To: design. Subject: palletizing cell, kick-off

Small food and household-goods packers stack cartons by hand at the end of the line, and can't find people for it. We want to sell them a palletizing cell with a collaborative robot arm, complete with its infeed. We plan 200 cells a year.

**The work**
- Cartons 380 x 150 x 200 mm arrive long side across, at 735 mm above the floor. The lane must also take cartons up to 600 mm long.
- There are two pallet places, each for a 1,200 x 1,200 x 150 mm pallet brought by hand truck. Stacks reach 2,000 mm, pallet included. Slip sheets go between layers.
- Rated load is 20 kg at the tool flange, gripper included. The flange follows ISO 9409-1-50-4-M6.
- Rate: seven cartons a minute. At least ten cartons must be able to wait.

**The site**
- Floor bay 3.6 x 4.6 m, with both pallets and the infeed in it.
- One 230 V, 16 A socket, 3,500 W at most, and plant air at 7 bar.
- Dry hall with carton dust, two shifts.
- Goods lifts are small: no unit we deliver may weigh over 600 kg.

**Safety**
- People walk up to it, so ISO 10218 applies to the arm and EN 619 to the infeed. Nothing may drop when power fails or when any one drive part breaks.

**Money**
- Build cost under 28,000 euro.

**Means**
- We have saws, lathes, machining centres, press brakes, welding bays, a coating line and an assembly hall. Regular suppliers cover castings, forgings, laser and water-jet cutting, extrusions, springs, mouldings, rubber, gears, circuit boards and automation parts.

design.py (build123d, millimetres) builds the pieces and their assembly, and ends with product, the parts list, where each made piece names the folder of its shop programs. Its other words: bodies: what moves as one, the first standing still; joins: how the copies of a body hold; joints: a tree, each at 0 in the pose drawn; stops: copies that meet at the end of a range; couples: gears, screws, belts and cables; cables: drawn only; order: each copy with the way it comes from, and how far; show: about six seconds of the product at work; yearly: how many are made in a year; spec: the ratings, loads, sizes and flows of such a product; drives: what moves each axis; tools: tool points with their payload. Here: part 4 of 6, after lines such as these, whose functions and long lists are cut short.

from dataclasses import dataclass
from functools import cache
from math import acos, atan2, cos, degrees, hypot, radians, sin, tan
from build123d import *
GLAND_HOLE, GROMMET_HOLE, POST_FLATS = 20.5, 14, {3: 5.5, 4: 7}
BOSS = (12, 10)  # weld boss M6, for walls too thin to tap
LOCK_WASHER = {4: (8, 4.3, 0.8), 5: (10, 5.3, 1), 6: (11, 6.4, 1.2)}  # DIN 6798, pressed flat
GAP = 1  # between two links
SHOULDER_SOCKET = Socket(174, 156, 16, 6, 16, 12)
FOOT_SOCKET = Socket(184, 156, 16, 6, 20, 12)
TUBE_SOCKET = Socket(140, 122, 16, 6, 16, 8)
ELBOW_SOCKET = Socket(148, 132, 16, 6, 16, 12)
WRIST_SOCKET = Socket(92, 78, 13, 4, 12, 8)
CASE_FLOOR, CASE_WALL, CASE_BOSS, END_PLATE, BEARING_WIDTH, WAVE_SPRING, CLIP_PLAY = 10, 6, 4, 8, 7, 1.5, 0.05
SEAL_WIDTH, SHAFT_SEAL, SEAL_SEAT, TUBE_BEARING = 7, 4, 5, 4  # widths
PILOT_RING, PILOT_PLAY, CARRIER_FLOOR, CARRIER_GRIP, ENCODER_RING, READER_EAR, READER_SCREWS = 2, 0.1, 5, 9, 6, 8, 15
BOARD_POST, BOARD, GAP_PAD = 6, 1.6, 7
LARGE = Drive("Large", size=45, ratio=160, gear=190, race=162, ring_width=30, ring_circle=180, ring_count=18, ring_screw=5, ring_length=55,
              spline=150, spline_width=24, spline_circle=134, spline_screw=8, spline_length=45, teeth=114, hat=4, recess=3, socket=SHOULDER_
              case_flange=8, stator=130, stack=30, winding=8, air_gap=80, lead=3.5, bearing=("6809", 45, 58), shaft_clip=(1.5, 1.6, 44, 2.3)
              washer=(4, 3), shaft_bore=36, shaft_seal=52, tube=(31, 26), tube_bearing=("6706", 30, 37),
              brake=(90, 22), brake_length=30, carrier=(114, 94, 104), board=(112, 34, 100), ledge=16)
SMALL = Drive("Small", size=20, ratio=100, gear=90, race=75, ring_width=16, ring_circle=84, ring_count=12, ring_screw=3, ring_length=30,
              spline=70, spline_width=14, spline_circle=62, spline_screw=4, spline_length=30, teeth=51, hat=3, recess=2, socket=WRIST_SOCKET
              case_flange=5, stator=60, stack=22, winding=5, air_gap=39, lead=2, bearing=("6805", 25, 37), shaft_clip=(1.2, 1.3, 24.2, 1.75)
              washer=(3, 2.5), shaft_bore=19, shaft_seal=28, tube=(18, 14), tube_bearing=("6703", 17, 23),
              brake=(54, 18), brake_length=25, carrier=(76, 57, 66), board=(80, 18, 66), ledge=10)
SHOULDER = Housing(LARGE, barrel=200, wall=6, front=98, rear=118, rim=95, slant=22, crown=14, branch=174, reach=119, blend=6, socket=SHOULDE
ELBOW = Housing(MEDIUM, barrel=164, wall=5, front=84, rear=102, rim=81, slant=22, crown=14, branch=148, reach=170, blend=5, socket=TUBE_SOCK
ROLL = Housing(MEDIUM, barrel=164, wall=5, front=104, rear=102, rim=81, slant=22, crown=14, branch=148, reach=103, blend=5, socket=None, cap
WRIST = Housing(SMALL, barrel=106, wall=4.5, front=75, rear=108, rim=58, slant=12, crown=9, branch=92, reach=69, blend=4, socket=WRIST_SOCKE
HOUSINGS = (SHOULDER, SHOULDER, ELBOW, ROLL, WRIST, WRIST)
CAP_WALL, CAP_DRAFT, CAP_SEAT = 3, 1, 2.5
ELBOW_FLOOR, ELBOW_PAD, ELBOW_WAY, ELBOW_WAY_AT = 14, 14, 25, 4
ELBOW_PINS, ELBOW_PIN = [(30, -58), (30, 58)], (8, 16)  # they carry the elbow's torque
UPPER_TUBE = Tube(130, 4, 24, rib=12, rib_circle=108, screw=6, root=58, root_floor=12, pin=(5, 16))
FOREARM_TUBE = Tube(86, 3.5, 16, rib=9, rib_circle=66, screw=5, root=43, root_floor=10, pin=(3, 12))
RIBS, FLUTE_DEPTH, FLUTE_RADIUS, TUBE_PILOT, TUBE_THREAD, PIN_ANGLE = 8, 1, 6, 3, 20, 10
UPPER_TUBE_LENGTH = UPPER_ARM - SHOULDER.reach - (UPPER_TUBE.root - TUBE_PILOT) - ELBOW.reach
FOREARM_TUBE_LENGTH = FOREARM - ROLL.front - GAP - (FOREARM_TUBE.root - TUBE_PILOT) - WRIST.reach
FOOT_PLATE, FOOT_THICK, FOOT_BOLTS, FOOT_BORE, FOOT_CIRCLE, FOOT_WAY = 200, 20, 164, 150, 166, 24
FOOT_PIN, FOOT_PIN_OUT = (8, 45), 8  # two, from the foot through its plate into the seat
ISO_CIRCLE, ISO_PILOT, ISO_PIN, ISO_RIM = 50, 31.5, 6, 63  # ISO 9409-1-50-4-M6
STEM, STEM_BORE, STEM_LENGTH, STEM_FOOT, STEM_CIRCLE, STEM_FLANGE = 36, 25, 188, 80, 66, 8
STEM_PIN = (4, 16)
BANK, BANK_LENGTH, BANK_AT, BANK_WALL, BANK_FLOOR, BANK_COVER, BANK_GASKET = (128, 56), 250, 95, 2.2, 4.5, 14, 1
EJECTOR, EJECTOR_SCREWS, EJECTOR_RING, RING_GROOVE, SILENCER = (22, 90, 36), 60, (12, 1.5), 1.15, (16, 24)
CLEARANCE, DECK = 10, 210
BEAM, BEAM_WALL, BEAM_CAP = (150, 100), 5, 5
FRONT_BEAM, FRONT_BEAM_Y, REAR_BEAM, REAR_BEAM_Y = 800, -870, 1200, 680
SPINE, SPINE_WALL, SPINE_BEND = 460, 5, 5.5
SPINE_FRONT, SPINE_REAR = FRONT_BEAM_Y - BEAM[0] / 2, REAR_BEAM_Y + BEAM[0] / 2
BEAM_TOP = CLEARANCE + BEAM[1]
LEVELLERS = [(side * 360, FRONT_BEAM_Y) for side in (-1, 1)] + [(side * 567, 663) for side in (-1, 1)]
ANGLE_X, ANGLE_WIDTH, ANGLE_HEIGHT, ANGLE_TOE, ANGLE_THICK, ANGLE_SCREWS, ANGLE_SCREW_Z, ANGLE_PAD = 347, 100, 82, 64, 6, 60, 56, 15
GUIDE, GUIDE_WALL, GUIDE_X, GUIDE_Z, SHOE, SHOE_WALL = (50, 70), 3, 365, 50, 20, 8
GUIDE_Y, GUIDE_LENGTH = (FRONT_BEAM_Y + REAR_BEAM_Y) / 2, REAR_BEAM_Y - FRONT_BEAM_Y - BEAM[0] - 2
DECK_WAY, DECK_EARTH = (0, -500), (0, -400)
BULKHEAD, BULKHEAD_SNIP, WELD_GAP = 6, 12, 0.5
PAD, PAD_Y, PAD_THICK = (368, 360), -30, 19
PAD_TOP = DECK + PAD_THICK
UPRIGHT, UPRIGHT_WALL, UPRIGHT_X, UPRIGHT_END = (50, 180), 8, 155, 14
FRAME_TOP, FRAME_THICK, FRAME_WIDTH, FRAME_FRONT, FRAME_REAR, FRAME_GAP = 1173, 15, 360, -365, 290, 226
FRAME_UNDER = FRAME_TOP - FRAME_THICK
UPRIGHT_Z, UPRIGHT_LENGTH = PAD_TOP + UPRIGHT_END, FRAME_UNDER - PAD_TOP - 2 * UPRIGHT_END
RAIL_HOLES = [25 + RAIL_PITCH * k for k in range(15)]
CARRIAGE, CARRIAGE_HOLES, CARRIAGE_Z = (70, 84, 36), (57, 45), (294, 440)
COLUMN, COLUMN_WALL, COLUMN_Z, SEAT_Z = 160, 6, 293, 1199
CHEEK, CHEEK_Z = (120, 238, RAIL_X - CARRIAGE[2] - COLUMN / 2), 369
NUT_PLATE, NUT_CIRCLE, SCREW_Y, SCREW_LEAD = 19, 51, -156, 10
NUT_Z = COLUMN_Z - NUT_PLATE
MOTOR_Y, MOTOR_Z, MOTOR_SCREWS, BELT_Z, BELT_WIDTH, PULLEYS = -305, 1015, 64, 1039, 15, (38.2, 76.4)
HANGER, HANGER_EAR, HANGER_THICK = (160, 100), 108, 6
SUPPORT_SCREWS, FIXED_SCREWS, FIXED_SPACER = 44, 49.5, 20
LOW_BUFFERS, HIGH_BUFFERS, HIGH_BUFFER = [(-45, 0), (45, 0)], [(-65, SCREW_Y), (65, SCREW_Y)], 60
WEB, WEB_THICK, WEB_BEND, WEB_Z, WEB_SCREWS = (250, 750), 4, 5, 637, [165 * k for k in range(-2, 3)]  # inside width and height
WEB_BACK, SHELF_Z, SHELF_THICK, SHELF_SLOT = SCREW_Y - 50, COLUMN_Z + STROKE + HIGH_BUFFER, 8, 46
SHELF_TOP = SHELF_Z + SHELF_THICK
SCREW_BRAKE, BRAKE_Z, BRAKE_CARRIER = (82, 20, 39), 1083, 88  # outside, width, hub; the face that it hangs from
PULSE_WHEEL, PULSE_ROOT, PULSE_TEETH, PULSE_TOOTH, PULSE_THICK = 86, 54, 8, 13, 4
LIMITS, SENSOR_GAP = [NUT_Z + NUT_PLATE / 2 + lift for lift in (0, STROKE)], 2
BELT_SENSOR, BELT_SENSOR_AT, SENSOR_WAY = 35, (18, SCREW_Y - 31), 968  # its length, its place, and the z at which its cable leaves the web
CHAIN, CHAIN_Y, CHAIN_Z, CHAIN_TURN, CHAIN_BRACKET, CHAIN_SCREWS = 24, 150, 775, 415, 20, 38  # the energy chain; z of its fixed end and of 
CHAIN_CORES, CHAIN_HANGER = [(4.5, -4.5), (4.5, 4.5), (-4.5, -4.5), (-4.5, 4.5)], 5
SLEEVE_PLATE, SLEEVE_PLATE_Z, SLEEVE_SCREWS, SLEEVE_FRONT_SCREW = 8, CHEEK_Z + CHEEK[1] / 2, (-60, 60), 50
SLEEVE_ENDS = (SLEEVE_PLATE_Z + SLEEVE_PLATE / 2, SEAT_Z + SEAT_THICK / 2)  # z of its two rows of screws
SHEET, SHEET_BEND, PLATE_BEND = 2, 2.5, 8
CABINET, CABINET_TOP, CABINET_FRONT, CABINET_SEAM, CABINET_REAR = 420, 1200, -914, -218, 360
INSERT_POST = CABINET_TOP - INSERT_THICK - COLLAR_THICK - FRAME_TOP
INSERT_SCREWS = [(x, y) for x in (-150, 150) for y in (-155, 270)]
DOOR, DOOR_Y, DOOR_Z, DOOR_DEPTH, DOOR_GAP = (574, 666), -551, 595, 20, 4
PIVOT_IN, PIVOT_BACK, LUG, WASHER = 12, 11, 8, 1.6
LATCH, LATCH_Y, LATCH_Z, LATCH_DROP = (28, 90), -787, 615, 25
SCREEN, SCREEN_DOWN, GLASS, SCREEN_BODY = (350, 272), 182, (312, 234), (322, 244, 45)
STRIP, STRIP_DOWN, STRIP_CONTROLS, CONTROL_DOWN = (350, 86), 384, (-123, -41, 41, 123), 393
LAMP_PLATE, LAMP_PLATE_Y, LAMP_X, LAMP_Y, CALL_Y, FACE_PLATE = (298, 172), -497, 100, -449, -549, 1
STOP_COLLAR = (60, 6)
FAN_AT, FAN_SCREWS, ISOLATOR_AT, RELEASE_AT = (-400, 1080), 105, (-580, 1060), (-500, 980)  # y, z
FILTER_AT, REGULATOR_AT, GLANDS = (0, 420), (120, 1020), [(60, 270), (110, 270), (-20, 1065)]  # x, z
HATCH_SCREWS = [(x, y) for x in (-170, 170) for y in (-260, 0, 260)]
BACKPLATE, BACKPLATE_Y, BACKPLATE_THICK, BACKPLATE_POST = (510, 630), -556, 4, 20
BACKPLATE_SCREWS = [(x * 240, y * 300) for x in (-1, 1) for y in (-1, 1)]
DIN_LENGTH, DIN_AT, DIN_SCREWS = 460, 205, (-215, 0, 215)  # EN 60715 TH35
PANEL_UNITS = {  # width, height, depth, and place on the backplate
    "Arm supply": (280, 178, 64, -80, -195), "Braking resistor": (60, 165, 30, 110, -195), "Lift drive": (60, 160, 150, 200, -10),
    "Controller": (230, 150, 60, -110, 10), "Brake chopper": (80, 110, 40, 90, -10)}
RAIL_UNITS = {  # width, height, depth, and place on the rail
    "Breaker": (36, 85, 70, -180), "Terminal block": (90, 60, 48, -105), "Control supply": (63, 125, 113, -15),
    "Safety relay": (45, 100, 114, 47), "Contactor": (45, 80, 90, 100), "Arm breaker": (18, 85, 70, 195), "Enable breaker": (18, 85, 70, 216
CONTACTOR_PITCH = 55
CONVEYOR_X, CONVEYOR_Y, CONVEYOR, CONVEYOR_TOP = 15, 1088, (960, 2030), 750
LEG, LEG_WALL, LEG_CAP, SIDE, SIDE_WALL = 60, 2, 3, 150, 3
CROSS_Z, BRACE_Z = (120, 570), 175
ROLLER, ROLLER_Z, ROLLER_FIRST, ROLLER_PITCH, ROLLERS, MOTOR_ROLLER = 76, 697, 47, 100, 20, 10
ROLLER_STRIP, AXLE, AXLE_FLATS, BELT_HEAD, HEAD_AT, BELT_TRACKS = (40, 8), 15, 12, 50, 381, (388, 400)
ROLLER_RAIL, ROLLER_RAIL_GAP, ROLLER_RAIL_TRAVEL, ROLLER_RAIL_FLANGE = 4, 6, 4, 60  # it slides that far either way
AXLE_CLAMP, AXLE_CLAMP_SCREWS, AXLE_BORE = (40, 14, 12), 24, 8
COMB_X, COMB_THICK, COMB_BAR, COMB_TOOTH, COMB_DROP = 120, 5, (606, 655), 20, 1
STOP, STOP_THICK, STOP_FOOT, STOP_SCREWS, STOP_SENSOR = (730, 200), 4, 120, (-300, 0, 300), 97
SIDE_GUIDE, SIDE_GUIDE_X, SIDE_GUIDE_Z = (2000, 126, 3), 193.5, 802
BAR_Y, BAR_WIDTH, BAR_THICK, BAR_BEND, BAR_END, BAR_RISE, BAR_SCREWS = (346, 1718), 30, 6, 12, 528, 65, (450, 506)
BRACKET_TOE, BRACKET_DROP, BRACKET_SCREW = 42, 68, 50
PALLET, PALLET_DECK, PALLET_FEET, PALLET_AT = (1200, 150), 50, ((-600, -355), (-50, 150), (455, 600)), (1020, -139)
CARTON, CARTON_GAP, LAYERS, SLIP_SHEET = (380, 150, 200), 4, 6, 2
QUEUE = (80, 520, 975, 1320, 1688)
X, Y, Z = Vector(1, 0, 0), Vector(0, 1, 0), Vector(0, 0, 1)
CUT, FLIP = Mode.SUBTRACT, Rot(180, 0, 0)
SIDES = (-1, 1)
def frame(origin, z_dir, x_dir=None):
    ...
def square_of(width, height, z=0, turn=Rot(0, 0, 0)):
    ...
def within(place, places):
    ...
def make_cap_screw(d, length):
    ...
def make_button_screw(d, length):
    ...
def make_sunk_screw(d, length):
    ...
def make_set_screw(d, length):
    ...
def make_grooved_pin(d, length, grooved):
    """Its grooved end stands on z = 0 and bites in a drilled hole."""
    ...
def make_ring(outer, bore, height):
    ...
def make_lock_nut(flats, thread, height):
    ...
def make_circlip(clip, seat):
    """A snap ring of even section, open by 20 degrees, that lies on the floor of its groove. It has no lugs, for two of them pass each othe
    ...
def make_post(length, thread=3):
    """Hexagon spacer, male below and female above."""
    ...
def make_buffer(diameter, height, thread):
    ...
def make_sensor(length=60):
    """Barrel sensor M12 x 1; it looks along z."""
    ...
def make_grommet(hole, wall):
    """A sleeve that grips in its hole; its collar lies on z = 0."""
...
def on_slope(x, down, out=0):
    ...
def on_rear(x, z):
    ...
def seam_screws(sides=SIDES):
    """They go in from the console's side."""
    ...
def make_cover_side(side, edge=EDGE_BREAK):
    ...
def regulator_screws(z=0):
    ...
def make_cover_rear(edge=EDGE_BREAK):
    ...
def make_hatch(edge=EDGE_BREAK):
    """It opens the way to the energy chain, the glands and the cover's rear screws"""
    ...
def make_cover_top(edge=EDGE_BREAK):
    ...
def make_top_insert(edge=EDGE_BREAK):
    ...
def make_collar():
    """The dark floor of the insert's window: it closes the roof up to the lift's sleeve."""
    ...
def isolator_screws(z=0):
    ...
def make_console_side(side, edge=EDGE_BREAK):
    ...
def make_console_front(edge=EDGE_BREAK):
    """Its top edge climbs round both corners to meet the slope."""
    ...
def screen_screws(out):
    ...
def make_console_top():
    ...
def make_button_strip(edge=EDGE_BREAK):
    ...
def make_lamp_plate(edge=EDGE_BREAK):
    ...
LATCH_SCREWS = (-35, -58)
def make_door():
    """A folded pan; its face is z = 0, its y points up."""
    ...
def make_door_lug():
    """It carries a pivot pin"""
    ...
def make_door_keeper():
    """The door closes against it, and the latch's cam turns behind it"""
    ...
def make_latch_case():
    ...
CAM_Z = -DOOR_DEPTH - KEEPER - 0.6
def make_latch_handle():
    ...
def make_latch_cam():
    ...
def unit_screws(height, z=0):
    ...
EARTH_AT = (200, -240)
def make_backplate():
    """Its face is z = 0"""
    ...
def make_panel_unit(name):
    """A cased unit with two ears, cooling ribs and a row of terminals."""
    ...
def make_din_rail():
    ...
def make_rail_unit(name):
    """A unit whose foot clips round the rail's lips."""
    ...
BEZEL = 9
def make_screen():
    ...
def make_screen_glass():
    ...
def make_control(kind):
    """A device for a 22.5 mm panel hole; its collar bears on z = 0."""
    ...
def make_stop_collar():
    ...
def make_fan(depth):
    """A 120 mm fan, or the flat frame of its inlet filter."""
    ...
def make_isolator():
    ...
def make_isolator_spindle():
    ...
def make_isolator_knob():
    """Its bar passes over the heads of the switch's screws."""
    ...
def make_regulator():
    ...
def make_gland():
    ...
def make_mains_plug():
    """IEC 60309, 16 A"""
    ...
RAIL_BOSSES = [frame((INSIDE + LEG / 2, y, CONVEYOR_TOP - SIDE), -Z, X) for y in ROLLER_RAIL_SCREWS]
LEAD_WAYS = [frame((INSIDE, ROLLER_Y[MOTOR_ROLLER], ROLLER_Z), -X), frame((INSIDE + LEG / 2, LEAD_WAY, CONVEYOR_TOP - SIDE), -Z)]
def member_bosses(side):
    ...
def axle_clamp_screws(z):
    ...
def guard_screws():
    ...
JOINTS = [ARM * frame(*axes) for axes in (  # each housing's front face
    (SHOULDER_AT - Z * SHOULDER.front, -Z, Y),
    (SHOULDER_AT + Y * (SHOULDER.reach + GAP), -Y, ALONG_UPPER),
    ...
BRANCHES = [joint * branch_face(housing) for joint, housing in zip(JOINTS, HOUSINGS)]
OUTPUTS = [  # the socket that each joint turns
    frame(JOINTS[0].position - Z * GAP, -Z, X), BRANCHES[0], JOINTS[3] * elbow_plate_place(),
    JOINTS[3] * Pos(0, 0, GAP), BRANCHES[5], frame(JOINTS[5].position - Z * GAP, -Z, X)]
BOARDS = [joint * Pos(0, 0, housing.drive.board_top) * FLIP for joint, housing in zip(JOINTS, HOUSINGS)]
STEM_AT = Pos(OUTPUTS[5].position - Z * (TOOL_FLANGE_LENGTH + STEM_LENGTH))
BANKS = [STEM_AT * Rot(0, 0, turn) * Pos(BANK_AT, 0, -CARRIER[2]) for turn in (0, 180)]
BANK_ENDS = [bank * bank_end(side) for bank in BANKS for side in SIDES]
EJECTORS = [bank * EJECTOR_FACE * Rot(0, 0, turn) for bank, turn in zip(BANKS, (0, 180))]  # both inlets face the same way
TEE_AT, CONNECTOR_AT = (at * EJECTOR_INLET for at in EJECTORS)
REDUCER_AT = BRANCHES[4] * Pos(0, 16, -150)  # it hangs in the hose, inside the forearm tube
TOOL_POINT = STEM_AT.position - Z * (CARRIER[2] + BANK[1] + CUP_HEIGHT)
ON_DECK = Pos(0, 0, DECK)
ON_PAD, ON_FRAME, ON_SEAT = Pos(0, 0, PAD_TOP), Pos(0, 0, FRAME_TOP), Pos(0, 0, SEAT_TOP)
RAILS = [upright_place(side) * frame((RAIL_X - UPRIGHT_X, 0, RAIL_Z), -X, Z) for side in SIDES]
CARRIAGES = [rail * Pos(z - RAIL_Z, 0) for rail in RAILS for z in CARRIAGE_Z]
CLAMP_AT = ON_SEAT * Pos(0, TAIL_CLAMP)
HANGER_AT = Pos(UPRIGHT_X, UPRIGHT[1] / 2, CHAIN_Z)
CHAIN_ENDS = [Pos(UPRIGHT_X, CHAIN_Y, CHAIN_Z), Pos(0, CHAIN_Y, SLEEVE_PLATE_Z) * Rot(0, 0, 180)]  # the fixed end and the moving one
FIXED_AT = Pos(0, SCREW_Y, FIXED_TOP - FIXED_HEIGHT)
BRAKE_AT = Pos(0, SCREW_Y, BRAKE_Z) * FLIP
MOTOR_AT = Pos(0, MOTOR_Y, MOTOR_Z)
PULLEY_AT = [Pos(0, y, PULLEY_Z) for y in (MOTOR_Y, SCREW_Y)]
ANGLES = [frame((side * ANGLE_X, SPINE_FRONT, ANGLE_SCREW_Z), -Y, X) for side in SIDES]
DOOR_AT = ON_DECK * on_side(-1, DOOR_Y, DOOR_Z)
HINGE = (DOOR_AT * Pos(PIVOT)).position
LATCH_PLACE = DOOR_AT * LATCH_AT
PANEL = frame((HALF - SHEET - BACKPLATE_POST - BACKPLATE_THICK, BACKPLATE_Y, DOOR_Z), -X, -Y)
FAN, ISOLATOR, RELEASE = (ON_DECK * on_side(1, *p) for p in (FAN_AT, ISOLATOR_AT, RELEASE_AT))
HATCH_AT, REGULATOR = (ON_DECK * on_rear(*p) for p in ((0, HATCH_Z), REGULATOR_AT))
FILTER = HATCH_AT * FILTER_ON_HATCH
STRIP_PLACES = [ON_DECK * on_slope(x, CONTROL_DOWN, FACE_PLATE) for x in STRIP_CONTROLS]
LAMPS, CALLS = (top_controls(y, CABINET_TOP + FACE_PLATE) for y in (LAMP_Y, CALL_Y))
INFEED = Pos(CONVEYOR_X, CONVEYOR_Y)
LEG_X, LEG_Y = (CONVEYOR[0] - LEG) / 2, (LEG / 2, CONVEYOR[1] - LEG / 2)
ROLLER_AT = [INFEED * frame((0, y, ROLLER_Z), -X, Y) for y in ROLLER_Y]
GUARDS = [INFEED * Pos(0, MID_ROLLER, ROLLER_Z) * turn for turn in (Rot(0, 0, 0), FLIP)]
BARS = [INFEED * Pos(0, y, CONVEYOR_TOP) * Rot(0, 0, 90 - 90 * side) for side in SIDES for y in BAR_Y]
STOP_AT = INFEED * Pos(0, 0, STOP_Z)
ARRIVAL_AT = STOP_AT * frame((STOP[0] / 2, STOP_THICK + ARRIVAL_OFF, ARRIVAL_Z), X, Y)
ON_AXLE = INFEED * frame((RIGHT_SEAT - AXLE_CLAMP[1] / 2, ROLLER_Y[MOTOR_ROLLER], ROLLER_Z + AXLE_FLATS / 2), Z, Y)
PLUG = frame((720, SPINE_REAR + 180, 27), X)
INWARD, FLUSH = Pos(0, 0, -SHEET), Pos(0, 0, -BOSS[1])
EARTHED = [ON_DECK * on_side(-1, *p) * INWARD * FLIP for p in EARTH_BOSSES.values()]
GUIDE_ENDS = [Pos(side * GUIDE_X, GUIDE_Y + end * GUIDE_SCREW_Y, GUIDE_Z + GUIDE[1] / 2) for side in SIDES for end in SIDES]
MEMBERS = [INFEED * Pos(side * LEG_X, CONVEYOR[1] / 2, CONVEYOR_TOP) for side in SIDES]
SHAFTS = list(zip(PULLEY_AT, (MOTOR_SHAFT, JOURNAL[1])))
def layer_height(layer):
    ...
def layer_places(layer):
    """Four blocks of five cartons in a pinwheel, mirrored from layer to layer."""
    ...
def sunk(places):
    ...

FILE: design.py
def drive_places(k):
    """Where the parts of joint k sit."""
    housing, at, out = HOUSINGS[k], JOINTS[k], OUTPUTS[k]
    drive, turning, lift = housing.drive, out * Pos(0, 0, -GAP), lambda z: [at * Pos(0, 0, z)]
    bearings, brake = lift(drive.bearing_top - BEARING_WIDTH) + lift(rear_bearing(drive)), at * brake_place(drive)
    fixed = "outer ring, flexspline, wave generator, seal, motor case, end plate, rotor shaft, stator, encoder head, board carrier"
    return {
        **{part: [at] for part in fixed.split(", ")},
        "inner ring": [turning], "circular spline": [turning], "cable tube": [turning], "shaft seal": [out * Pos(0, 0, drive.recess + SEAL_SEAT - SHAFT_SEAL)],
        "rotor": lift(drive.stack_top - drive.stack), "bearing inner": bearings, "bearing outer": bearings, "wave spring": lift(rear_bearing(drive) - WAVE_SPRING),
        "shaft circlip": lift(drive.bearing_top + CLIP_PLAY), "bore circlip": lift(drive.bearing_top + CLIP_PLAY), "brake": [brake], "brake disc": [brake],
        "motor encoder ring": lift(drive.shaft_end), "output encoder ring": lift(drive.ring_end),
        "tube bearing inner": lift(drive.floor_top - TUBE_BEARING), "tube bearing outer": lift(drive.floor_top - TUBE_BEARING), "thermal pad": lift(drive.floor_end - GAP_PAD),
        "lead grommet": [at * lead_hole(drive)], "cap": lift(-housing.front), "cap gasket": [at * rim_plane(housing, housing.front).location],
        "ring screw": within(at, ring_screws(drive, drive.ring_top)), "spline screw": within(out, spline_screws(drive, spline_seat(drive))),
        "brake screw": within(brake, brake_screws(*drive.brake))}


def in_every_joint(places):
    return [p for at, housing in zip(JOINTS, HOUSINGS) for p in within(at, places(housing.drive))]


def link_pins(tube, length, at):
    """Their grooved halves bite in the ends of a tube that stands at that place."""
    return within(at, tube_pins(tube, tube.pin[1] / 2, FLIP) + tube_pins(tube, length - tube.pin[1] / 2))


UPPER_TUBE_AT, FOREARM_TUBE_AT = BRANCHES[2] * Pos(0, 0, -UPPER_TUBE_LENGTH), BRANCHES[4] * Pos(0, 0, -FOREARM_TUBE_LENGTH)
SOCKETS = [  # place and kind of each screwed socket, from the foot out
    (OUTPUTS[0], FOOT_SOCKET), (BRANCHES[0], SHOULDER_SOCKET), (BRANCHES[1], SHOULDER_SOCKET), (BRANCHES[2], TUBE_SOCKET),
    (OUTPUTS[2], ELBOW_SOCKET), (OUTPUTS[3], ELBOW_SOCKET), (BRANCHES[4], WRIST_SOCKET), (BRANCHES[5], WRIST_SOCKET)]
SOCKET_NAMES = {FOOT_SOCKET: "Foot", SHOULDER_SOCKET: "Shoulder", TUBE_SOCKET: "Upper arm", ELBOW_SOCKET: "Elbow", WRIST_SOCKET: "Wrist"}

PLACES = {
    # Base
    "Spine": [ON_DECK], "Spine floor": [Pos(0, GUIDE_Y, CLEARANCE)],
    "Bulkhead": [frame((0, PAD_Y + side * (PAD[1] - BULKHEAD) / 2, DECK - SPINE_WALL), -Y, X) for side in SIDES],
    "Spine end": [frame((0, y, DECK), -Y, X) for y in (SPINE_FRONT + SPINE_WALL, SPINE_REAR)],
    "Front beam": [Pos(0, FRONT_BEAM_Y, CLEARANCE + BEAM[1] / 2)], "Rear beam": [Pos(0, REAR_BEAM_Y, CLEARANCE + BEAM[1] / 2)],
    "Beam cap": [frame((side * (length / 2 - BEAM_CAP), y, CLEARANCE + BEAM[1] / 2), X * side, Y) for length, y in ((FRONT_BEAM, FRONT_BEAM_Y), (REAR_BEAM, REAR_BEAM_Y)) for side in SIDES],
    "Foot block": [Pos(*p, CLEARANCE + BEAM_WALL) for p in LEVELLERS], "Levelling foot": [Pos(*p) for p in LEVELLERS],
    "Beam plug": [Pos(*p, BEAM_TOP) for p in LEVELLERS[:2]],
    "Column pad": [ON_PAD], "Angle pad": ANGLES, "Angle foot": [Pos(side * ANGLE_X, SPINE_FRONT - ANGLE_PAD) for side in SIDES],
    "Angle screw": [p for at in ANGLES for p in within(at, angle_screws(ANGLE_PAD + ANGLE_THICK))],
    "Pallet guide": [Pos(side * GUIDE_X, GUIDE_Y, GUIDE_Z) for side in SIDES],
    "Guide shoe": [frame((side * GUIDE_X, GUIDE_Y + end * GUIDE_SCREW_Y, GUIDE_Z), Y * -side, X * side) for side in SIDES for end in SIDES],

    "Shoe screw": [p * Pos(0, 0, SHOE_WALL) for p in GUIDE_ENDS], "Guide boss": [p * FLUSH for p in GUIDE_ENDS],
    "Pallet sensor": [ON_DECK * pallet_sensor(side) * Pos(0, 0, 7) for side in SIDES],
    "Sensor nut": [ON_DECK * pallet_sensor(side) for side in SIDES] + limit_switches(WEB[0] / 2)
                  + [Pos(*BELT_SENSOR_AT, SHELF_TOP), STOP_AT * Pos(0, STOP_SENSOR, STOP_THICK), ARRIVAL_AT * Pos(0, 0, STOP_THICK)],
    # Lift
    "Upright": [upright_place(side) * Pos(0, 0, UPRIGHT_Z) for side in SIDES], "Upright foot": [upright_place(side) * ON_PAD for side in SIDES],
    "Upright head": [upright_place(side) * Pos(0, 0, FRAME_UNDER - UPRIGHT_END) for side in SIDES], "Upright bolt": upright_bolts(UPRIGHT_Z),
    "Rail": RAILS, "Rail screw": [rail * Pos(x, 0, RAIL_SCREW_SEAT) for rail in RAILS for x in RAIL_HOLES],
    "Carriage": CARRIAGES, "Carriage screw": [p for at in CARRIAGES for p in within(at, carriage_screws(CARRIAGE[2] - CARRIAGE_FLANGE))],
    "Lift web": [Pos()], "Web screw": web_screws(WEB_FACE), "Web grommet": [WEB_WAY], "Brake shelf": [Pos()],
    "Brake carrier": [Pos(0, SCREW_Y, BRAKE_Z)], "Screw brake": [BRAKE_AT], "Screw brake disc": [BRAKE_AT], "Screw brake screw": within(BRAKE_AT, brake_screws(*SCREW_BRAKE[:2])),
    "Screw brake hub": [Pos(0, SCREW_Y, HUB_Z)], "Brake key": [Pos(0, SCREW_Y) * key_seat(JOURNAL[1], HUB_Z)],
    "Pulse wheel": [Pos(0, SCREW_Y, PULSE_Z)], "Belt sensor": [Pos(*BELT_SENSOR_AT, PULSE_Z - SENSOR_GAP)], "Limit switch": limit_switches(COLUMN / 2 + SENSOR_GAP),
    "Cable clamp": [CLAMP_AT], "Clamp screw": within(CLAMP_AT, clamp_screws(24)),
    "Chain hanger": [HANGER_AT], "Chain hanger screw": within(HANGER_AT, chain_hanger_screws(CHAIN_HANGER)),
    "Chain bracket": CHAIN_ENDS, "Chain screw": [at * p * FLIP for at in CHAIN_ENDS for p in chain_screws(-CHAIN_BRACKET)],
    "Sleeve plate": [Pos(0, 0, SLEEVE_PLATE_Z)], "Sleeve half": [Pos(0, 0, sum(SLEEVE_ENDS) / 2) * Rot(0, turn, 0) for turn in (180, 0)],
    "Sleeve screw": sleeve_screws(SHEET, SLEEVE_ENDS[0]) + hood_screws(SHEET, SLEEVE_ENDS[0]) + sleeve_screws(SHEET, SLEEVE_ENDS[1]),
    "Column": [Pos(0, 0, (COLUMN_Z + SEAT_Z) / 2)], "Cheek": [frame((side * COLUMN / 2, 0, CHEEK_Z), X * side, Z) for side in SIDES],
    "Nut plate": [Pos(0, 0, NUT_Z)], "Seat": [Pos(0, 0, SEAT_Z)], "Hood": [Pos(0, 0, SEAT_Z)], "Hood screw": hood_screws(2 * SHEET, SLEEVE_ENDS[1]),
    "Ball screw": [Pos(0, SCREW_Y)], "Ball nut": [Pos(0, SCREW_Y, NUT_Z)],
    "Catch nut": [Pos(0, SCREW_Y, NUT_Z + NUT_BODY)], "Catch screw": within(Pos(0, SCREW_Y, NUT_Z), catch_screws(NUT_BODY + CATCH_NUT[2])),
    "Nut screw": within(Pos(0, SCREW_Y, NUT_Z), nut_screws(-NUT_FLANGE)),
    "Support bearing": [Pos(0, SCREW_Y, PAD_TOP)], "Support bearing inner": [Pos(0, SCREW_Y, SUPPORT_Z)], "Support bearing outer": [Pos(0, SCREW_Y, SUPPORT_Z)],
    "Support circlip": [Pos(0, SCREW_Y, SUPPORT_Z - CLIP_PLAY - SUPPORT_CLIP[0])], "Support screw": support_screws(PAD_TOP + SUPPORT_FLANGE),
    "Thrust bearing": [FIXED_AT], "Thrust bearing inner": [FIXED_AT], "Lock nut": [Pos(0, SCREW_Y, LOCK_NUT_Z)], "Thrust spacer": fixed_screws(FIXED_TOP),
    "Thrust screw": fixed_screws(FRAME_TOP),
    "Top frame": [ON_FRAME], "Frame screw": head_screws(FRAME_TOP),
    "Lower buffer": [Pos(*p, PAD_TOP) for p in LOW_BUFFERS], "Upper buffer": [Pos(*p, SHELF_Z) * FLIP for p in HIGH_BUFFERS],
    "Motor hanger": [MOTOR_AT], "Hanger screw": within(MOTOR_AT, hanger_screws(FRAME_UNDER - MOTOR_Z - HANGER_THICK, FLIP)),
    "Lift motor": [MOTOR_AT], "Lift motor shaft": [MOTOR_AT], "Motor screw": within(MOTOR_AT, square_of(MOTOR_SCREWS, MOTOR_SCREWS, -MOTOR_FLANGE, FLIP)),
    "Motor pulley": PULLEY_AT[:1], "Screw pulley": PULLEY_AT[1:], "Lift belt": [frame((0, MOTOR_Y, BELT_Z), Z, Y)],
    "Pulley key": [at * key_seat(shaft, z) for (at, shaft), z in zip(SHAFTS, (0, -PULSE_THICK))],
    "Pulley set screw": [at * SET_SCREW * Pos(0, 0, shaft / 2 + FEATHER[0] - FEATHER[2] + 6) for at, shaft in SHAFTS],
    # Cabinet
    "Cover left": [ON_DECK], "Cover right": [ON_DECK], "Cover rear": [ON_DECK], "Cover top": [Pos(0, 0, CABINET_TOP)],
    "Seam screw": within(ON_DECK, seam_screws()), "Seam boss": [ON_DECK * p * Pos(0, 0, -2 * SHEET) * FLIP for p in seam_screws()],
    "Collar": [Pos(0, 0, FRAME_TOP + INSERT_POST)],
    "Top insert": [Pos(0, 0, CABINET_TOP)], "Insert screw": sunk([Pos(*p, CABINET_TOP) for p in INSERT_SCREWS]), "Insert post": [Pos(*p, FRAME_TOP) for p in INSERT_SCREWS],
    "Hatch": [HATCH_AT], "Hatch screw": [HATCH_AT * Pos(*p, SHEET) for p in HATCH_SCREWS], "Hatch boss": [HATCH_AT * Pos(*p) * INWARD * FLIP for p in HATCH_SCREWS],
    "Earth boss": EARTHED, "Boss washer": [p * Pos(0, 0, BOSS[1]) for p in EARTHED], "Boss screw": [p * Pos(0, 0, BOSS[1] + LOCK_WASHER[6][2]) for p in EARTHED],
    "Deck earth washer": [ON_DECK * Pos(*DECK_EARTH)], "Deck earth screw": [ON_DECK * Pos(*DECK_EARTH, LOCK_WASHER[5][2])],
    "Console left": [ON_DECK], "Console right": [ON_DECK], "Console front": [ON_DECK], "Console top": [ON_DECK],
    "Cabinet screw": within(Pos(0, 0, DECK + SHEET), DECK_SCREWS[0] + DECK_SCREWS[1]),
    "Door": [DOOR_AT], "Door lug": [Pos(HINGE + Z * z) for z in (-DOOR[1] / 2 - WASHER - LUG, DOOR[1] / 2 + WASHER)],
    "Door pin": [frame(HINGE + Z * side * (DOOR[1] / 2 + WASHER + LUG), Z * -side) for side in SIDES],
    "Door washer": [frame(HINGE + Z * side * DOOR[1] / 2, Z * side) for side in SIDES],
    "Door keeper": [Pos(-HALF, DOOR_Y - DOOR[0] / 2 - DOOR_GAP - 8, LATCH_Z)],
    "Latch case": [LATCH_PLACE], "Latch handle": [LATCH_PLACE], "Latch cam": [LATCH_PLACE * Pos(0, 0, CAM_Z)],
    "Latch screw": [LATCH_PLACE * Pos(0, y, -SHEET) * FLIP for y in LATCH_SCREWS], "Cam screw": [LATCH_PLACE * Pos(0, 0, CAM_Z - 3) * FLIP],
    "Touch screen": [ON_DECK * on_slope(0, SCREEN_DOWN)], "Screen glass": [ON_DECK * on_slope(0, SCREEN_DOWN, BEZEL - 2)], "Screen screw": within(ON_DECK, screen_screws(-SHEET)),
    "Button strip": [ON_DECK * on_slope(0, STRIP_DOWN)], "Lamp plate": [Pos(0, LAMP_PLATE_Y, CABINET_TOP)],
    "Stop collar": STRIP_PLACES[:1], "Emergency stop button": [STRIP_PLACES[0] * Pos(0, 0, STOP_COLLAR[1])], "Start button": STRIP_PLACES[1:2], "Reset button": STRIP_PLACES[2:3],
    "Halt button": STRIP_PLACES[3:], "Station lamp": LAMPS, "Station button": CALLS, "Release button": [RELEASE],
    "Button nut": [p * Pos(0, 0, -FACE_PLATE - SHEET) * FLIP for p in STRIP_PLACES + LAMPS + CALLS] + [RELEASE * INWARD * FLIP],
    "Fan": [FAN * INWARD], "Inlet filter": [FILTER * INWARD], "Isolator": [ISOLATOR * INWARD], "Isolator knob": [ISOLATOR * Pos(0, 0, 1)], "Air regulator": [REGULATOR],
    "Isolator spindle": [ISOLATOR * INWARD], "Knob screw": [ISOLATOR * Pos(0, 0, 13)],
    "Wall screw": within(FILTER, square_of(FAN_SCREWS, FAN_SCREWS)) + [REGULATOR * p * FLIP for p in regulator_screws(-SHEET)]
                  + within(FAN, square_of(FAN_SCREWS, FAN_SCREWS)) + within(ISOLATOR, isolator_screws()),
    "Gland": [ON_DECK * on_rear(*p) for p in GLANDS] + [ON_DECK * Pos(*DECK_WAY)],
    "Gland nut": [ON_DECK * on_rear(*p) * INWARD * FLIP for p in GLANDS] + [Pos(*DECK_WAY, DECK - SPINE_WALL) * FLIP],
    "Mains plug": [PLUG], "Backplate": [PANEL], "Backplate post": [PANEL * Pos(*p, -BACKPLATE_THICK) * FLIP for p in BACKPLATE_SCREWS], "Backplate screw": [PANEL * Pos(*p) for p in BACKPLATE_SCREWS],
    "DIN rail": [PANEL * Pos(0, DIN_AT)], "Earth washer": [PANEL * Pos(*EARTH_AT)], "Earth screw": [PANEL * Pos(*EARTH_AT, LOCK_WASHER[4][2])],
    "Unit screw": [PANEL * Pos(x, DIN_AT, 1) for x in DIN_SCREWS] + [p for w, h, d, x, y in PANEL_UNITS.values() for p in within(PANEL * Pos(x, y), unit_screws(h, 2))],
    **{name: [PANEL * Pos(*size[3:])] for name, size in PANEL_UNITS.items()},
    **{name: [PANEL * Pos(size[3] + k * CONTACTOR_PITCH, DIN_AT) for k in range(2 if name == "Contactor" else 1)] for name, size in RAIL_UNITS.items()},
    # Arm
    "Foot plate": [ON_SEAT], "Foot": OUTPUTS[:1], "Foot screw": within(ON_SEAT, foot_screws(FOOT_SCREW_SEAT)),
    "Foot bolt": within(ON_SEAT, square_of(FOOT_BOLTS, FOOT_BOLTS, FOOT_BOLT_SEAT)), "Foot pin": [ON_SEAT * p * FLIP for p in foot_pins(FOOT_THICK + FOOT_PIN_IN)],
    "Shoulder housing": JOINTS[:2], "Elbow housing": JOINTS[2:3], "Forearm housing": JOINTS[3:4], "Wrist housing": JOINTS[4:],
    "Large output flange": OUTPUTS[:2], "Medium output flange": OUTPUTS[2:4], "Small output flange": OUTPUTS[4:5], "Tool flange": OUTPUTS[5:],
    "Arm drive board": BOARDS[:4], "Wrist drive board": BOARDS[4:],
    "Upper arm root": BRANCHES[1:2], "Upper arm tube": [UPPER_TUBE_AT], "Upper arm plug": BRANCHES[2:3], "Upper arm pin": link_pins(UPPER_TUBE, UPPER_TUBE_LENGTH, UPPER_TUBE_AT),
    "Upper arm screw": within(BRANCHES[1], tube_screws(UPPER_TUBE, TUBE_PILOT - UPPER_TUBE.root + UPPER_TUBE.root_floor))
                       + within(BRANCHES[2], tube_screws(UPPER_TUBE, plug_seat(TUBE_SOCKET, UPPER_TUBE))),
    "Elbow plate": OUTPUTS[2:3], "Elbow plate screw": within(OUTPUTS[2], elbow_screws(ELBOW_SCREW_SEAT)),
    "Elbow pin": within(OUTPUTS[2], elbow_pins(ELBOW_SOCKET.depth + ELBOW_FLOOR - ELBOW_PIN[1] / 2)),
    "Forearm root": OUTPUTS[3:4], "Forearm tube": [FOREARM_TUBE_AT], "Forearm plug": BRANCHES[4:5], "Forearm pin": link_pins(FOREARM_TUBE, FOREARM_TUBE_LENGTH, FOREARM_TUBE_AT),
    "Forearm screw": within(OUTPUTS[3], tube_screws(FOREARM_TUBE, FOREARM_TUBE.root - TUBE_PILOT - FOREARM_TUBE.root_floor, FLIP))
                     + within(BRANCHES[4], tube_screws(FOREARM_TUBE, plug_seat(WRIST_SOCKET, FOREARM_TUBE))),
    "End plate screw": in_every_joint(lambda drive: plate_screws(drive, drive.plate_end)),
    "Board carrier screw": in_every_joint(lambda drive: carrier_screws(drive, drive.plate_end - CARRIER_GRIP)),
    "Head screw": sunk(in_every_joint(lambda drive: reader_screws(drive, drive.floor_top + READER_EAR))),
    "Board post": in_every_joint(lambda drive: board_screws(drive, drive.floor_end)),
    "Cap screw": [p for at, h in zip(JOINTS, HOUSINGS) for p in within(at, board_screws(h.drive, cap_seat(h) - CAP_SEAT - h.front))],
    # Gripper
    "Stem": [STEM_AT], "Stem screw": within(STEM_AT, tool_screws(STEM_LENGTH - STEM_FLANGE, FLIP)), "Tool pin": [STEM_AT * Pos(ISO_CIRCLE / 2, 0, STEM_LENGTH - STEM_FLANGE)],
    "Stem pin": within(STEM_AT, stem_pins(-STEM_PIN[1] / 2)),
    "Carrier plate": [STEM_AT], "Carrier screw": within(STEM_AT, stem_screws(STEM_FLANGE)), "Bank": BANKS, "Bank screw": within(STEM_AT, bank_screws()),
    "Bank gasket": BANK_ENDS, "Bank cover": [p * Pos(0, 0, 0.8 * BANK_GASKET) for p in BANK_ENDS],
    "Cover screw": [p for at in BANK_ENDS for p in within(at, cover_screws(0.8 * BANK_GASKET + BANK_COVER_SEAT))],
    "Suction cup": [p for bank in BANKS for p in within(bank, cup_places())], "Ejector": EJECTORS,
    "Air tee": [TEE_AT], "Air connector": [CONNECTOR_AT], "Hose reducer": [REDUCER_AT],
    "Ejector ring": [bank * EJECTOR_FACE * Pos(0, 0, RING_GROOVE / 2) for bank in BANKS],
    "Ejector screw": [bank * EJECTOR_FACE * Pos(side * EJECTOR_SCREWS / 2, 0, EJECTOR[0]) for bank in BANKS for side in SIDES],
    # Conveyor
    "Conveyor leg": [INFEED * frame((side * LEG_X, y, (CONVEYOR_TOP - LEG_CAP) / 2), X, Z) for side in SIDES for y in LEG_Y],
    "Leg cap": [INFEED * Pos(side * LEG_X, y, CONVEYOR_TOP) for side in SIDES for y in LEG_Y],
    "Left side member": MEMBERS[:1], "Right side member": MEMBERS[1:], "Member boss": [at * p * FLUSH for at, side in zip(MEMBERS, SIDES) for p in member_bosses(side)],
    "Stop boss": [STOP_AT * Pos(x, LEG / 2) * FLUSH for x in STOP_SCREWS],
    "Long brace": [INFEED * Pos(side * LEG_X, CONVEYOR[1] / 2, BRACE_Z) * Rot(0, 0, 90) for side in SIDES],
    "Cross tube": [INFEED * Pos(0, y, z) for y, z in ((LEG_Y[0], CROSS_Z[0]), (LEG_Y[1], CROSS_Z[0]), (LEG_Y[1], CROSS_Z[1]))], "Stop tube": [INFEED * Pos(0, LEG_Y[0], CROSS_Z[1])],
    "Roller strip": [INFEED], "Roller rail": [INFEED], "Roller rail boss": [INFEED * p * FLUSH for p in RAIL_BOSSES],
    "Roller rail screw": [INFEED * p * Pos(0, 0, ROLLER_RAIL) for p in RAIL_BOSSES], "Member grommet": within(INFEED, LEAD_WAYS),
    "Axle saddle": [ON_AXLE * Pos(0, 0, -AXLE_FLATS - AXLE_CLAMP[2])], "Axle cap": [ON_AXLE], "Axle cap screw": within(ON_AXLE, axle_clamp_screws(AXLE_CLAMP[2])),
    "Roller": [p for k, p in enumerate(ROLLER_AT) if k != MOTOR_ROLLER], "Roller axle": [p for k, p in enumerate(ROLLER_AT) if k != MOTOR_ROLLER],
    "Motor roller": [ROLLER_AT[MOTOR_ROLLER]], "Motor roller axle": [ROLLER_AT[MOTOR_ROLLER]],
    "Roller belt": [p * Pos(0, 0, BELT_TRACKS[k % 2]) for k, p in enumerate(ROLLER_AT[:-1])],
    "Belt guard": GUARDS, "Guard screw": [p for at in GUARDS for p in within(at, guard_screws())],
    "Lane comb": [INFEED * frame((side * COMB_X, 0, 0), X, Y) for side in SIDES],
    "Stop plate": [STOP_AT], "Stop screw": [STOP_AT * Pos(x, LEG / 2, STOP_THICK) for x in STOP_SCREWS], "Carton sensor": [STOP_AT * Pos(0, STOP_SENSOR, 30)],
    "Sensor lug": [ARRIVAL_AT], "Arrival sensor": [ARRIVAL_AT * FLIP],
    "Guide rail": [INFEED * frame((side * SIDE_GUIDE_X, CONVEYOR[1] / 2, SIDE_GUIDE_Z), X * side, Y) for side in SIDES], "Guide bar": BARS,
    "Bar bracket": [p * Pos(CONVEYOR[0] / 2, 0) for p in BARS], "Bar screw": [p * Pos(x, 0, BAR_THICK) for p in BARS for x in BAR_SCREWS],
    "Bracket screw": [p * frame((CONVEYOR[0] / 2 + BAR_THICK, 0, -BRACKET_SCREW), X) for p in BARS],
    # The work
    "Pallet": [Pos(*PALLET_AT)], "Carton": [p for layer in range(LAYERS) for p in layer_places(layer)] + [INFEED * Pos(0, y, ROLLER_Z + ROLLER / 2) for y in QUEUE],
    "Slip sheet": [Pos(*PALLET_AT, layer_height(layer)) for layer in (2, 4)] + [Pos(TOOL_POINT)],
}
for k, (at, housing) in enumerate(zip(JOINTS, HOUSINGS)):
    for part, places in drive_places(k).items():
        PLACES.setdefault(f"{housing.drive.name} {part}", []).extend(places)
    PLACES.setdefault(f"Cap post {housing.cap_post}", []).extend(within(at, board_screws(housing.drive, housing.drive.board_top - BOARD)))
for at, socket in SOCKETS:
    PLACES.setdefault(f"{SOCKET_NAMES[socket]} socket screw", []).extend(sunk(within(at, socket_screws(socket))))
    PLACES.setdefault("Forearm band" if at is OUTPUTS[3] else f"{SOCKET_NAMES[socket]} band", []).append(at * Pos(0, 0, 0.5))


def placed(name, piece):
    return [place * piece for place in PLACES[name]]


if __name__ == "__main__":
    assembly = Compound(children=[
        *placed("Spine", make_spine()),  # Spine
        *placed("Spine floor", make_spine_floor()),  # Spine floor
        *placed("Bulkhead", make_bulkhead()),  # Bulkhead
        *placed("Spine end", make_spine_end()),  # Spine end
        *placed("Front beam", make_beam(FRONT_BEAM, FRONT_BEAM_Y)),  # Front beam
        *placed("Rear beam", make_beam(REAR_BEAM, REAR_BEAM_Y)),  # Rear beam
        *placed("Beam cap", make_beam_cap()),  # Beam cap
        *placed("Foot block", make_foot_block()),  # Foot block
        *placed("Column pad", make_column_pad()),  # Column pad
        *placed("Angle pad", make_angle_pad()),  # Angle pad
        *placed("Angle foot", make_angle_foot()),  # Angle foot
        *placed("Guide shoe", make_guide_shoe()),  # Guide shoe
        *placed("Pallet guide", make_pallet_guide()),  # Pallet guide
        *placed("Levelling foot", make_leveller()),  # Levelling foot
        *placed("Beam plug", make_beam_plug()),  # Beam plug
        *placed("Angle screw", make_button_screw(10, 20)),  # Angle screw
        *placed("Shoe screw", make_button_screw(6, 16)),  # Shoe screw
        *placed("Guide boss", make_ring(BOSS[0], 6, BOSS[1])),  # Guide boss
        *placed("Sensor nut", make_lock_nut(18, 12, 6)),  # Sensor nut
        *placed("Pallet sensor", make_sensor()),  # Pallet sensor
        *placed("Upright", make_upright()),  # Upright
        *placed("Upright foot", make_upright_foot()),  # Upright foot
        *placed("Upright head", make_upright_head()),  # Upright head
        *placed("Lift web", make_lift_web()),  # Lift web
        *placed("Brake shelf", make_brake_shelf()),  # Brake shelf
        *placed("Brake carrier", make_brake_carrier()),  # Brake carrier
        *placed("Pulse wheel", make_pulse_wheel()),  # Pulse wheel
        *placed("Chain hanger", make_chain_hanger()),  # Chain hanger
        *placed("Column", make_column()),  # Column
        *placed("Cheek", make_cheek()),  # Cheek
        *placed("Nut plate", make_nut_plate()),  # Nut plate
        *placed("Seat", make_seat()),  # Seat
        *placed("Sleeve plate", make_sleeve_plate()),  # Sleeve plate
        *placed("Sleeve half", make_sleeve_half()),  # Sleeve half
        *placed("Top frame", make_top_frame()),  # Top frame
        *placed("Motor hanger", make_motor_hanger()),  # Motor hanger

        *placed("Hood", make_hood()),  # Hood
        *placed("Upright bolt", make_cap_screw(12, 30)),  # Upright bolt
        *placed("Rail screw", make_cap_screw(6, 20)),  # Rail screw
        *placed("Carriage screw", make_cap_screw(6, 25)),  # Carriage screw
        *placed("Web screw", make_cap_screw(8, 16)),  # Web screw
        *placed("Clamp screw", make_cap_screw(5, 30)),  # Clamp screw
        *placed("Hood screw", make_button_screw(4, 12)),  # Hood screw
        *placed("Sleeve screw", make_button_screw(4, 10)),  # Sleeve screw
        *placed("Chain hanger screw", make_cap_screw(8, 16)),  # Chain hanger screw
        *placed("Chain screw", make_cap_screw(5, 25)),  # Chain screw
        *placed("Screw brake screw", make_cap_screw(3, 30)),  # Screw brake screw
        *placed("Nut screw", make_cap_screw(6, 25)),  # Nut screw
        *placed("Support screw", make_cap_screw(5, 20)),  # Support screw
        *placed("Thrust screw", make_cap_screw(6, 70)),  # Thrust screw
        *placed("Frame screw", make_cap_screw(10, 30)),  # Frame screw
        *placed("Hanger screw", make_cap_screw(6, 16)),  # Hanger screw
        *placed("Motor screw", make_cap_screw(6, 16)),  # Motor screw
        *placed("Pulley set screw", make_set_screw(5, 6)),  # Pulley set screw
        *placed("Thrust spacer", make_ring(13, 6.4, FIXED_SPACER)),  # Thrust spacer
        *placed("Pulley key", make_key()),  # Pulley key
        *placed("Brake key", make_key()),  # Brake key
        *placed("Lock nut", make_lock_nut(30, JOURNAL[1], LOCK_NUT)),  # Lock nut
        *placed("Rail", make_rail()),  # Rail
        *placed("Carriage", make_carriage()),  # Carriage
        *placed("Limit switch", make_sensor()),  # Limit switch
        *placed("Belt sensor", make_sensor(BELT_SENSOR)),  # Belt sensor
        *placed("Web grommet", make_grommet(GROMMET_HOLE, WEB_THICK)),  # Web grommet
        *placed("Chain bracket", make_chain_bracket()),  # Chain bracket
        *placed("Screw brake", make_brake(*SCREW_BRAKE)),  # Screw brake
        *placed("Screw brake disc", make_screw_brake_disc()),  # Screw brake disc
        *placed("Screw brake hub", make_screw_brake_hub()),  # Screw brake hub
        *placed("Cable clamp", make_cable_clamp()),  # Cable clamp
        *placed("Ball screw", make_ball_screw()),  # Ball screw
        *placed("Ball nut", make_ball_nut()),  # Ball nut
        *placed("Catch nut", make_catch_nut()),  # Catch nut
        *placed("Catch screw", make_cap_screw(3, 20)),  # Catch screw
        *placed("Support bearing", make_support_housing()),  # Support bearing
        *placed("Support bearing inner", make_bearing_inner(SUPPORT_BEARING, SUPPORT_RING)),  # Support bearing inner
        *placed("Support bearing outer", make_bearing_outer(SUPPORT_BEARING, SUPPORT_RING)),  # Support bearing outer
        *placed("Support circlip", make_circlip(SUPPORT_CLIP, JOURNAL[0])),  # Support circlip
        *placed("Thrust bearing", make_thrust_bearing()),  # Thrust bearing
        *placed("Thrust bearing inner", make_thrust_sleeve()),  # Thrust bearing inner
        *placed("Lower buffer", make_buffer(40, NUT_Z - PAD_TOP, 8)),  # Lower buffer
        *placed("Upper buffer", make_buffer(40, HIGH_BUFFER, 8)),  # Upper buffer
        *placed("Lift motor", make_lift_motor()),  # Lift motor
        *placed("Lift motor shaft", make_lift_motor_shaft()),  # Lift motor shaft
        *placed("Motor pulley", make_pulley(PULLEYS[0], PULLEY_HUBS[0], MOTOR_SHAFT)),  # Motor pulley
        *placed("Screw pulley", make_pulley(PULLEYS[1], PULLEY_HUBS[1], JOURNAL[1])),  # Screw pulley
        *placed("Lift belt", make_lift_belt()),  # Lift belt
        *placed("Cover left", make_cover_side(-1)),  # Cover left
        *placed("Cover right", make_cover_side(1)),  # Cover right
        *placed("Cover rear", make_cover_rear()),  # Cover rear
        *placed("Hatch", make_hatch()),  # Hatch
        *placed("Cover top", make_cover_top()),  # Cover top
        *placed("Top insert", make_top_insert()),  # Top insert
        *placed("Collar", make_collar()),  # Collar
        *placed("Console left", make_console_side(-1)),  # Console left
        *placed("Console right", make_console_side(1)),  # Console right
        *placed("Console front", make_console_front()),  # Console front
        *placed("Console top", make_console_top()),  # Console top
        *placed("Door", make_door()),  # Door
        *placed("Door keeper", make_door_keeper()),  # Door keeper
        *placed("Door lug", make_door_lug()),  # Door lug
        *placed("Button strip", make_button_strip()),  # Button strip
        *placed("Lamp plate", make_lamp_plate()),  # Lamp plate
        *placed("Backplate", make_backplate()),  # Backplate
        *placed("Insert screw", make_sunk_screw(4, 16)),  # Insert screw
        *placed("Cabinet screw", make_button_screw(5, 10)),  # Cabinet screw
        *placed("Hatch screw", make_button_screw(6, 12)),  # Hatch screw
        *placed("Hatch boss", make_ring(BOSS[0], 6, BOSS[1])),  # Hatch boss
        *placed("Seam screw", make_button_screw(6, 12)),  # Seam screw
        *placed("Seam boss", make_ring(BOSS[0], 6, BOSS[1])),  # Seam boss
        *placed("Earth boss", make_ring(BOSS[0], 6, BOSS[1])),  # Earth boss
        *placed("Boss screw", make_button_screw(6, 8)),  # Boss screw
        *placed("Deck earth screw", make_button_screw(5, 10)),  # Deck earth screw
        *placed("Earth washer", make_ring(*LOCK_WASHER[4])),  # Earth washer
        *placed("Deck earth washer", make_ring(*LOCK_WASHER[5])),  # Deck earth washer
        *placed("Boss washer", make_ring(*LOCK_WASHER[6])),  # Boss washer
        *placed("Knob screw", make_cap_screw(4, 10)),  # Knob screw
        *placed("Insert post", make_post(INSERT_POST, 4)),  # Insert post
        *placed("Latch screw", make_button_screw(4, 6)),  # Latch screw
        *placed("Cam screw", make_button_screw(6, 10)),  # Cam screw
        *placed("Screen screw", make_button_screw(4, 6)),  # Screen screw
        *placed("Wall screw", make_button_screw(4, 10)),  # Wall screw
        *placed("Backplate screw", make_button_screw(6, 12)),  # Backplate screw
        *placed("Earth screw", make_button_screw(4, 6)),  # Earth screw
        *placed("Unit screw", make_button_screw(4, 6)),  # Unit screw
        *placed("Door pin", make_grooved_pin(6, 20, LUG)),  # Door pin
        *placed("Door washer", make_ring(12, 6.4, WASHER)),  # Door washer
        *placed("Latch case", make_latch_case()),  # Latch case
        *placed("Latch handle", make_latch_handle()),  # Latch handle
        *placed("Latch cam", make_latch_cam()),  # Latch cam
        *placed("Touch screen", make_screen()),  # Touch screen
        *placed("Screen glass", make_screen_glass()),  # Screen glass
        *placed("Stop collar", make_stop_collar()),  # Stop collar
        *placed("Emergency stop button", make_control("stop")),  # Emergency stop button
        *placed("Start button", make_control("button")),  # Start button
        *placed("Reset button", make_control("button")),  # Reset button
        *placed("Halt button", make_control("button")),  # Halt button
        *placed("Station button", make_control("button")),  # Station button
        *placed("Release button", make_control("button")),  # Release button
        *placed("Station lamp", make_control("lamp")),  # Station lamp
        *placed("Button nut", make_lock_nut(27, 22, 6)),  # Button nut
        *placed("Fan", make_fan(25)),  # Fan
        *placed("Inlet filter", make_fan(12)),  # Inlet filter
        *placed("Isolator", make_isolator()),  # Isolator
        *placed("Isolator spindle", make_isolator_spindle()),  # Isolator spindle
        *placed("Isolator knob", make_isolator_knob()),  # Isolator knob
        *placed("Air regulator", make_regulator()),  # Air regulator
        *placed("Gland", make_gland()),  # Gland
        *placed("Gland nut", make_lock_nut(26, 20, 6)),  # Gland nut
        *placed("Mains plug", make_mains_plug()),  # Mains plug
        *placed("Backplate post", make_ring(14, 6, BACKPLATE_POST)),  # Backplate post
        *placed("DIN rail", make_din_rail()),  # DIN rail
        *placed("Arm supply", make_panel_unit("Arm supply")),  # Arm supply
        *placed("Braking resistor", make_panel_unit("Braking resistor")),  # Braking resistor
        *placed("Lift drive", make_panel_unit("Lift drive")),  # Lift drive
        *placed("Controller", make_panel_unit("Controller")),  # Controller
        *placed("Brake chopper", make_panel_unit("Brake chopper")),  # Brake chopper
        *placed("Breaker", make_rail_unit("Breaker")),  # Breaker
        *placed("Terminal block", make_rail_unit("Terminal block")),  # Terminal block
        *placed("Control supply", make_rail_unit("Control supply")),  # Control supply
        *placed("Safety relay", make_rail_unit("Safety relay")),  # Safety relay
        *placed("Arm breaker", make_rail_unit("Arm breaker")),  # Arm breaker
        *placed("Enable breaker", make_rail_unit("Enable breaker")),  # Enable breaker
        *placed("Contactor", make_rail_unit("Contactor")),  # Contactor
        *placed("Foot plate", make_foot_plate()),  # Foot plate
        *placed("Foot", make_foot()),  # Foot
        *placed("Foot screw", make_cap_screw(6, 25)),  # Foot screw
        *placed("Foot bolt", make_cap_screw(12, 25)),  # Foot bolt
        *placed("Foot pin", make_grooved_pin(*FOOT_PIN, FOOT_PIN_IN)),  # Foot pin
        *placed("Shoulder housing", make_housing(SHOULDER)),  # Shoulder housing
        *placed("Elbow housing", make_housing(ELBOW)),  # Elbow housing
        *placed("Forearm housing", make_housing(ROLL)),  # Forearm housing
        *placed("Wrist housing", make_housing(WRIST)),  # Wrist housing
        *placed("Upper arm root", make_upper_arm_root()),  # Upper arm root
        *placed("Upper arm tube", make_link_tube(UPPER_TUBE, UPPER_TUBE_LENGTH)),  # Upper arm tube
        *placed("Upper arm plug", make_tube_plug(TUBE_SOCKET, UPPER_TUBE)),  # Upper arm plug
        *placed("Upper arm screw", make_cap_screw(6, 25)),  # Upper arm screw
        *placed("Upper arm pin", make_grooved_pin(*UPPER_TUBE.pin, UPPER_TUBE.pin[1] / 2)),  # Upper arm pin
        *placed("Elbow plate", make_elbow_plate()),  # Elbow plate
        *placed("Elbow plate screw", make_cap_screw(6, 20)),  # Elbow plate screw
        *placed("Elbow pin", make_grooved_pin(*ELBOW_PIN, ELBOW_PIN[1] / 2)),  # Elbow pin
        *placed("Forearm root", make_forearm_root()),  # Forearm root
        *placed("Forearm tube", make_link_tube(FOREARM_TUBE, FOREARM_TUBE_LENGTH)),  # Forearm tube
        *placed("Forearm plug", make_tube_plug(WRIST_SOCKET, FOREARM_TUBE)),  # Forearm plug
        *placed("Forearm screw", make_cap_screw(5, 20)),  # Forearm screw
        *placed("Forearm pin", make_grooved_pin(*FOREARM_TUBE.pin, FOREARM_TUBE.pin[1] / 2)),  # Forearm pin
        *placed("Foot band", make_band(FOOT_SOCKET)),  # Foot band
        *placed("Foot socket screw", make_sunk_screw(FOOT_SOCKET.screw, FOOT_SOCKET.length)),  # Foot socket screw
        *placed("Shoulder band", make_band(SHOULDER_SOCKET)),  # Shoulder band
        *placed("Shoulder socket screw", make_sunk_screw(SHOULDER_SOCKET.screw, SHOULDER_SOCKET.length)),  # Shoulder socket screw
        *placed("Upper arm band", make_band(TUBE_SOCKET)),  # Upper arm band
        *placed("Upper arm socket screw", make_sunk_screw(TUBE_SOCKET.screw, TUBE_SOCKET.length)),  # Upper arm socket screw
        *placed("Elbow band", make_band(ELBOW_SOCKET)),  # Elbow band
        *placed("Elbow socket screw", make_sunk_screw(ELBOW_SOCKET.screw, ELBOW_SOCKET.length)),  # Elbow socket screw
        *placed("Wrist band", make_band(WRIST_SOCKET)),  # Wrist band
        *placed("Wrist socket screw", make_sunk_screw(WRIST_SOCKET.screw, WRIST_SOCKET.length)),  # Wrist socket screw
        *placed("Forearm band", make_band(ELBOW_SOCKET)),  # Forearm band
        *placed("Tool flange", make_tool_flange()),  # Tool flange
        *placed("Arm drive board", make_drive_board(*LARGE.board)),  # Arm drive board
        *placed("Wrist drive board", make_drive_board(*SMALL.board)),  # Wrist drive board
        *placed("End plate screw", make_cap_screw(3, 16)),  # End plate screw
        *placed("Board carrier screw", make_cap_screw(3, 16)),  # Board carrier screw
        *placed("Head screw", make_sunk_screw(3, 12)),  # Head screw
        *placed("Cap screw", make_cap_screw(3, 8)),  # Cap screw
        *placed("Board post", make_post(BOARD_POST)),  # Board post
        *placed("Cap post 35", make_post(SHOULDER.cap_post)),  # Cap post 35
        *placed("Cap post 25", make_post(ELBOW.cap_post)),  # Cap post 25
        *placed("Cap post 45", make_post(ROLL.cap_post)),  # Cap post 45
        *placed("Cap post 40", make_post(WRIST.cap_post)),  # Cap post 40
        *placed("Large outer ring", make_outer_ring(LARGE)),  # Large outer ring
        *placed("Large inner ring", make_inner_ring(LARGE)),  # Large inner ring
        *placed("Large circular spline", make_circular_spline(LARGE)),  # Large circular spline
        *placed("Large flexspline", make_flexspline(LARGE)),  # Large flexspline
        *placed("Large wave generator", make_wave_generator(LARGE)),  # Large wave generator
        *placed("Large seal", make_seal(LARGE)),  # Large seal
        *placed("Large shaft seal", make_shaft_seal(LARGE)),  # Large shaft seal
        *placed("Large motor case", make_motor_case(LARGE)),  # Large motor case
        *placed("Large lead grommet", make_lead_grommet(LARGE)),  # Large lead grommet
        *placed("Large end plate", make_end_plate(LARGE)),  # Large end plate
        *placed("Large rotor shaft", make_rotor_shaft(LARGE)),  # Large rotor shaft
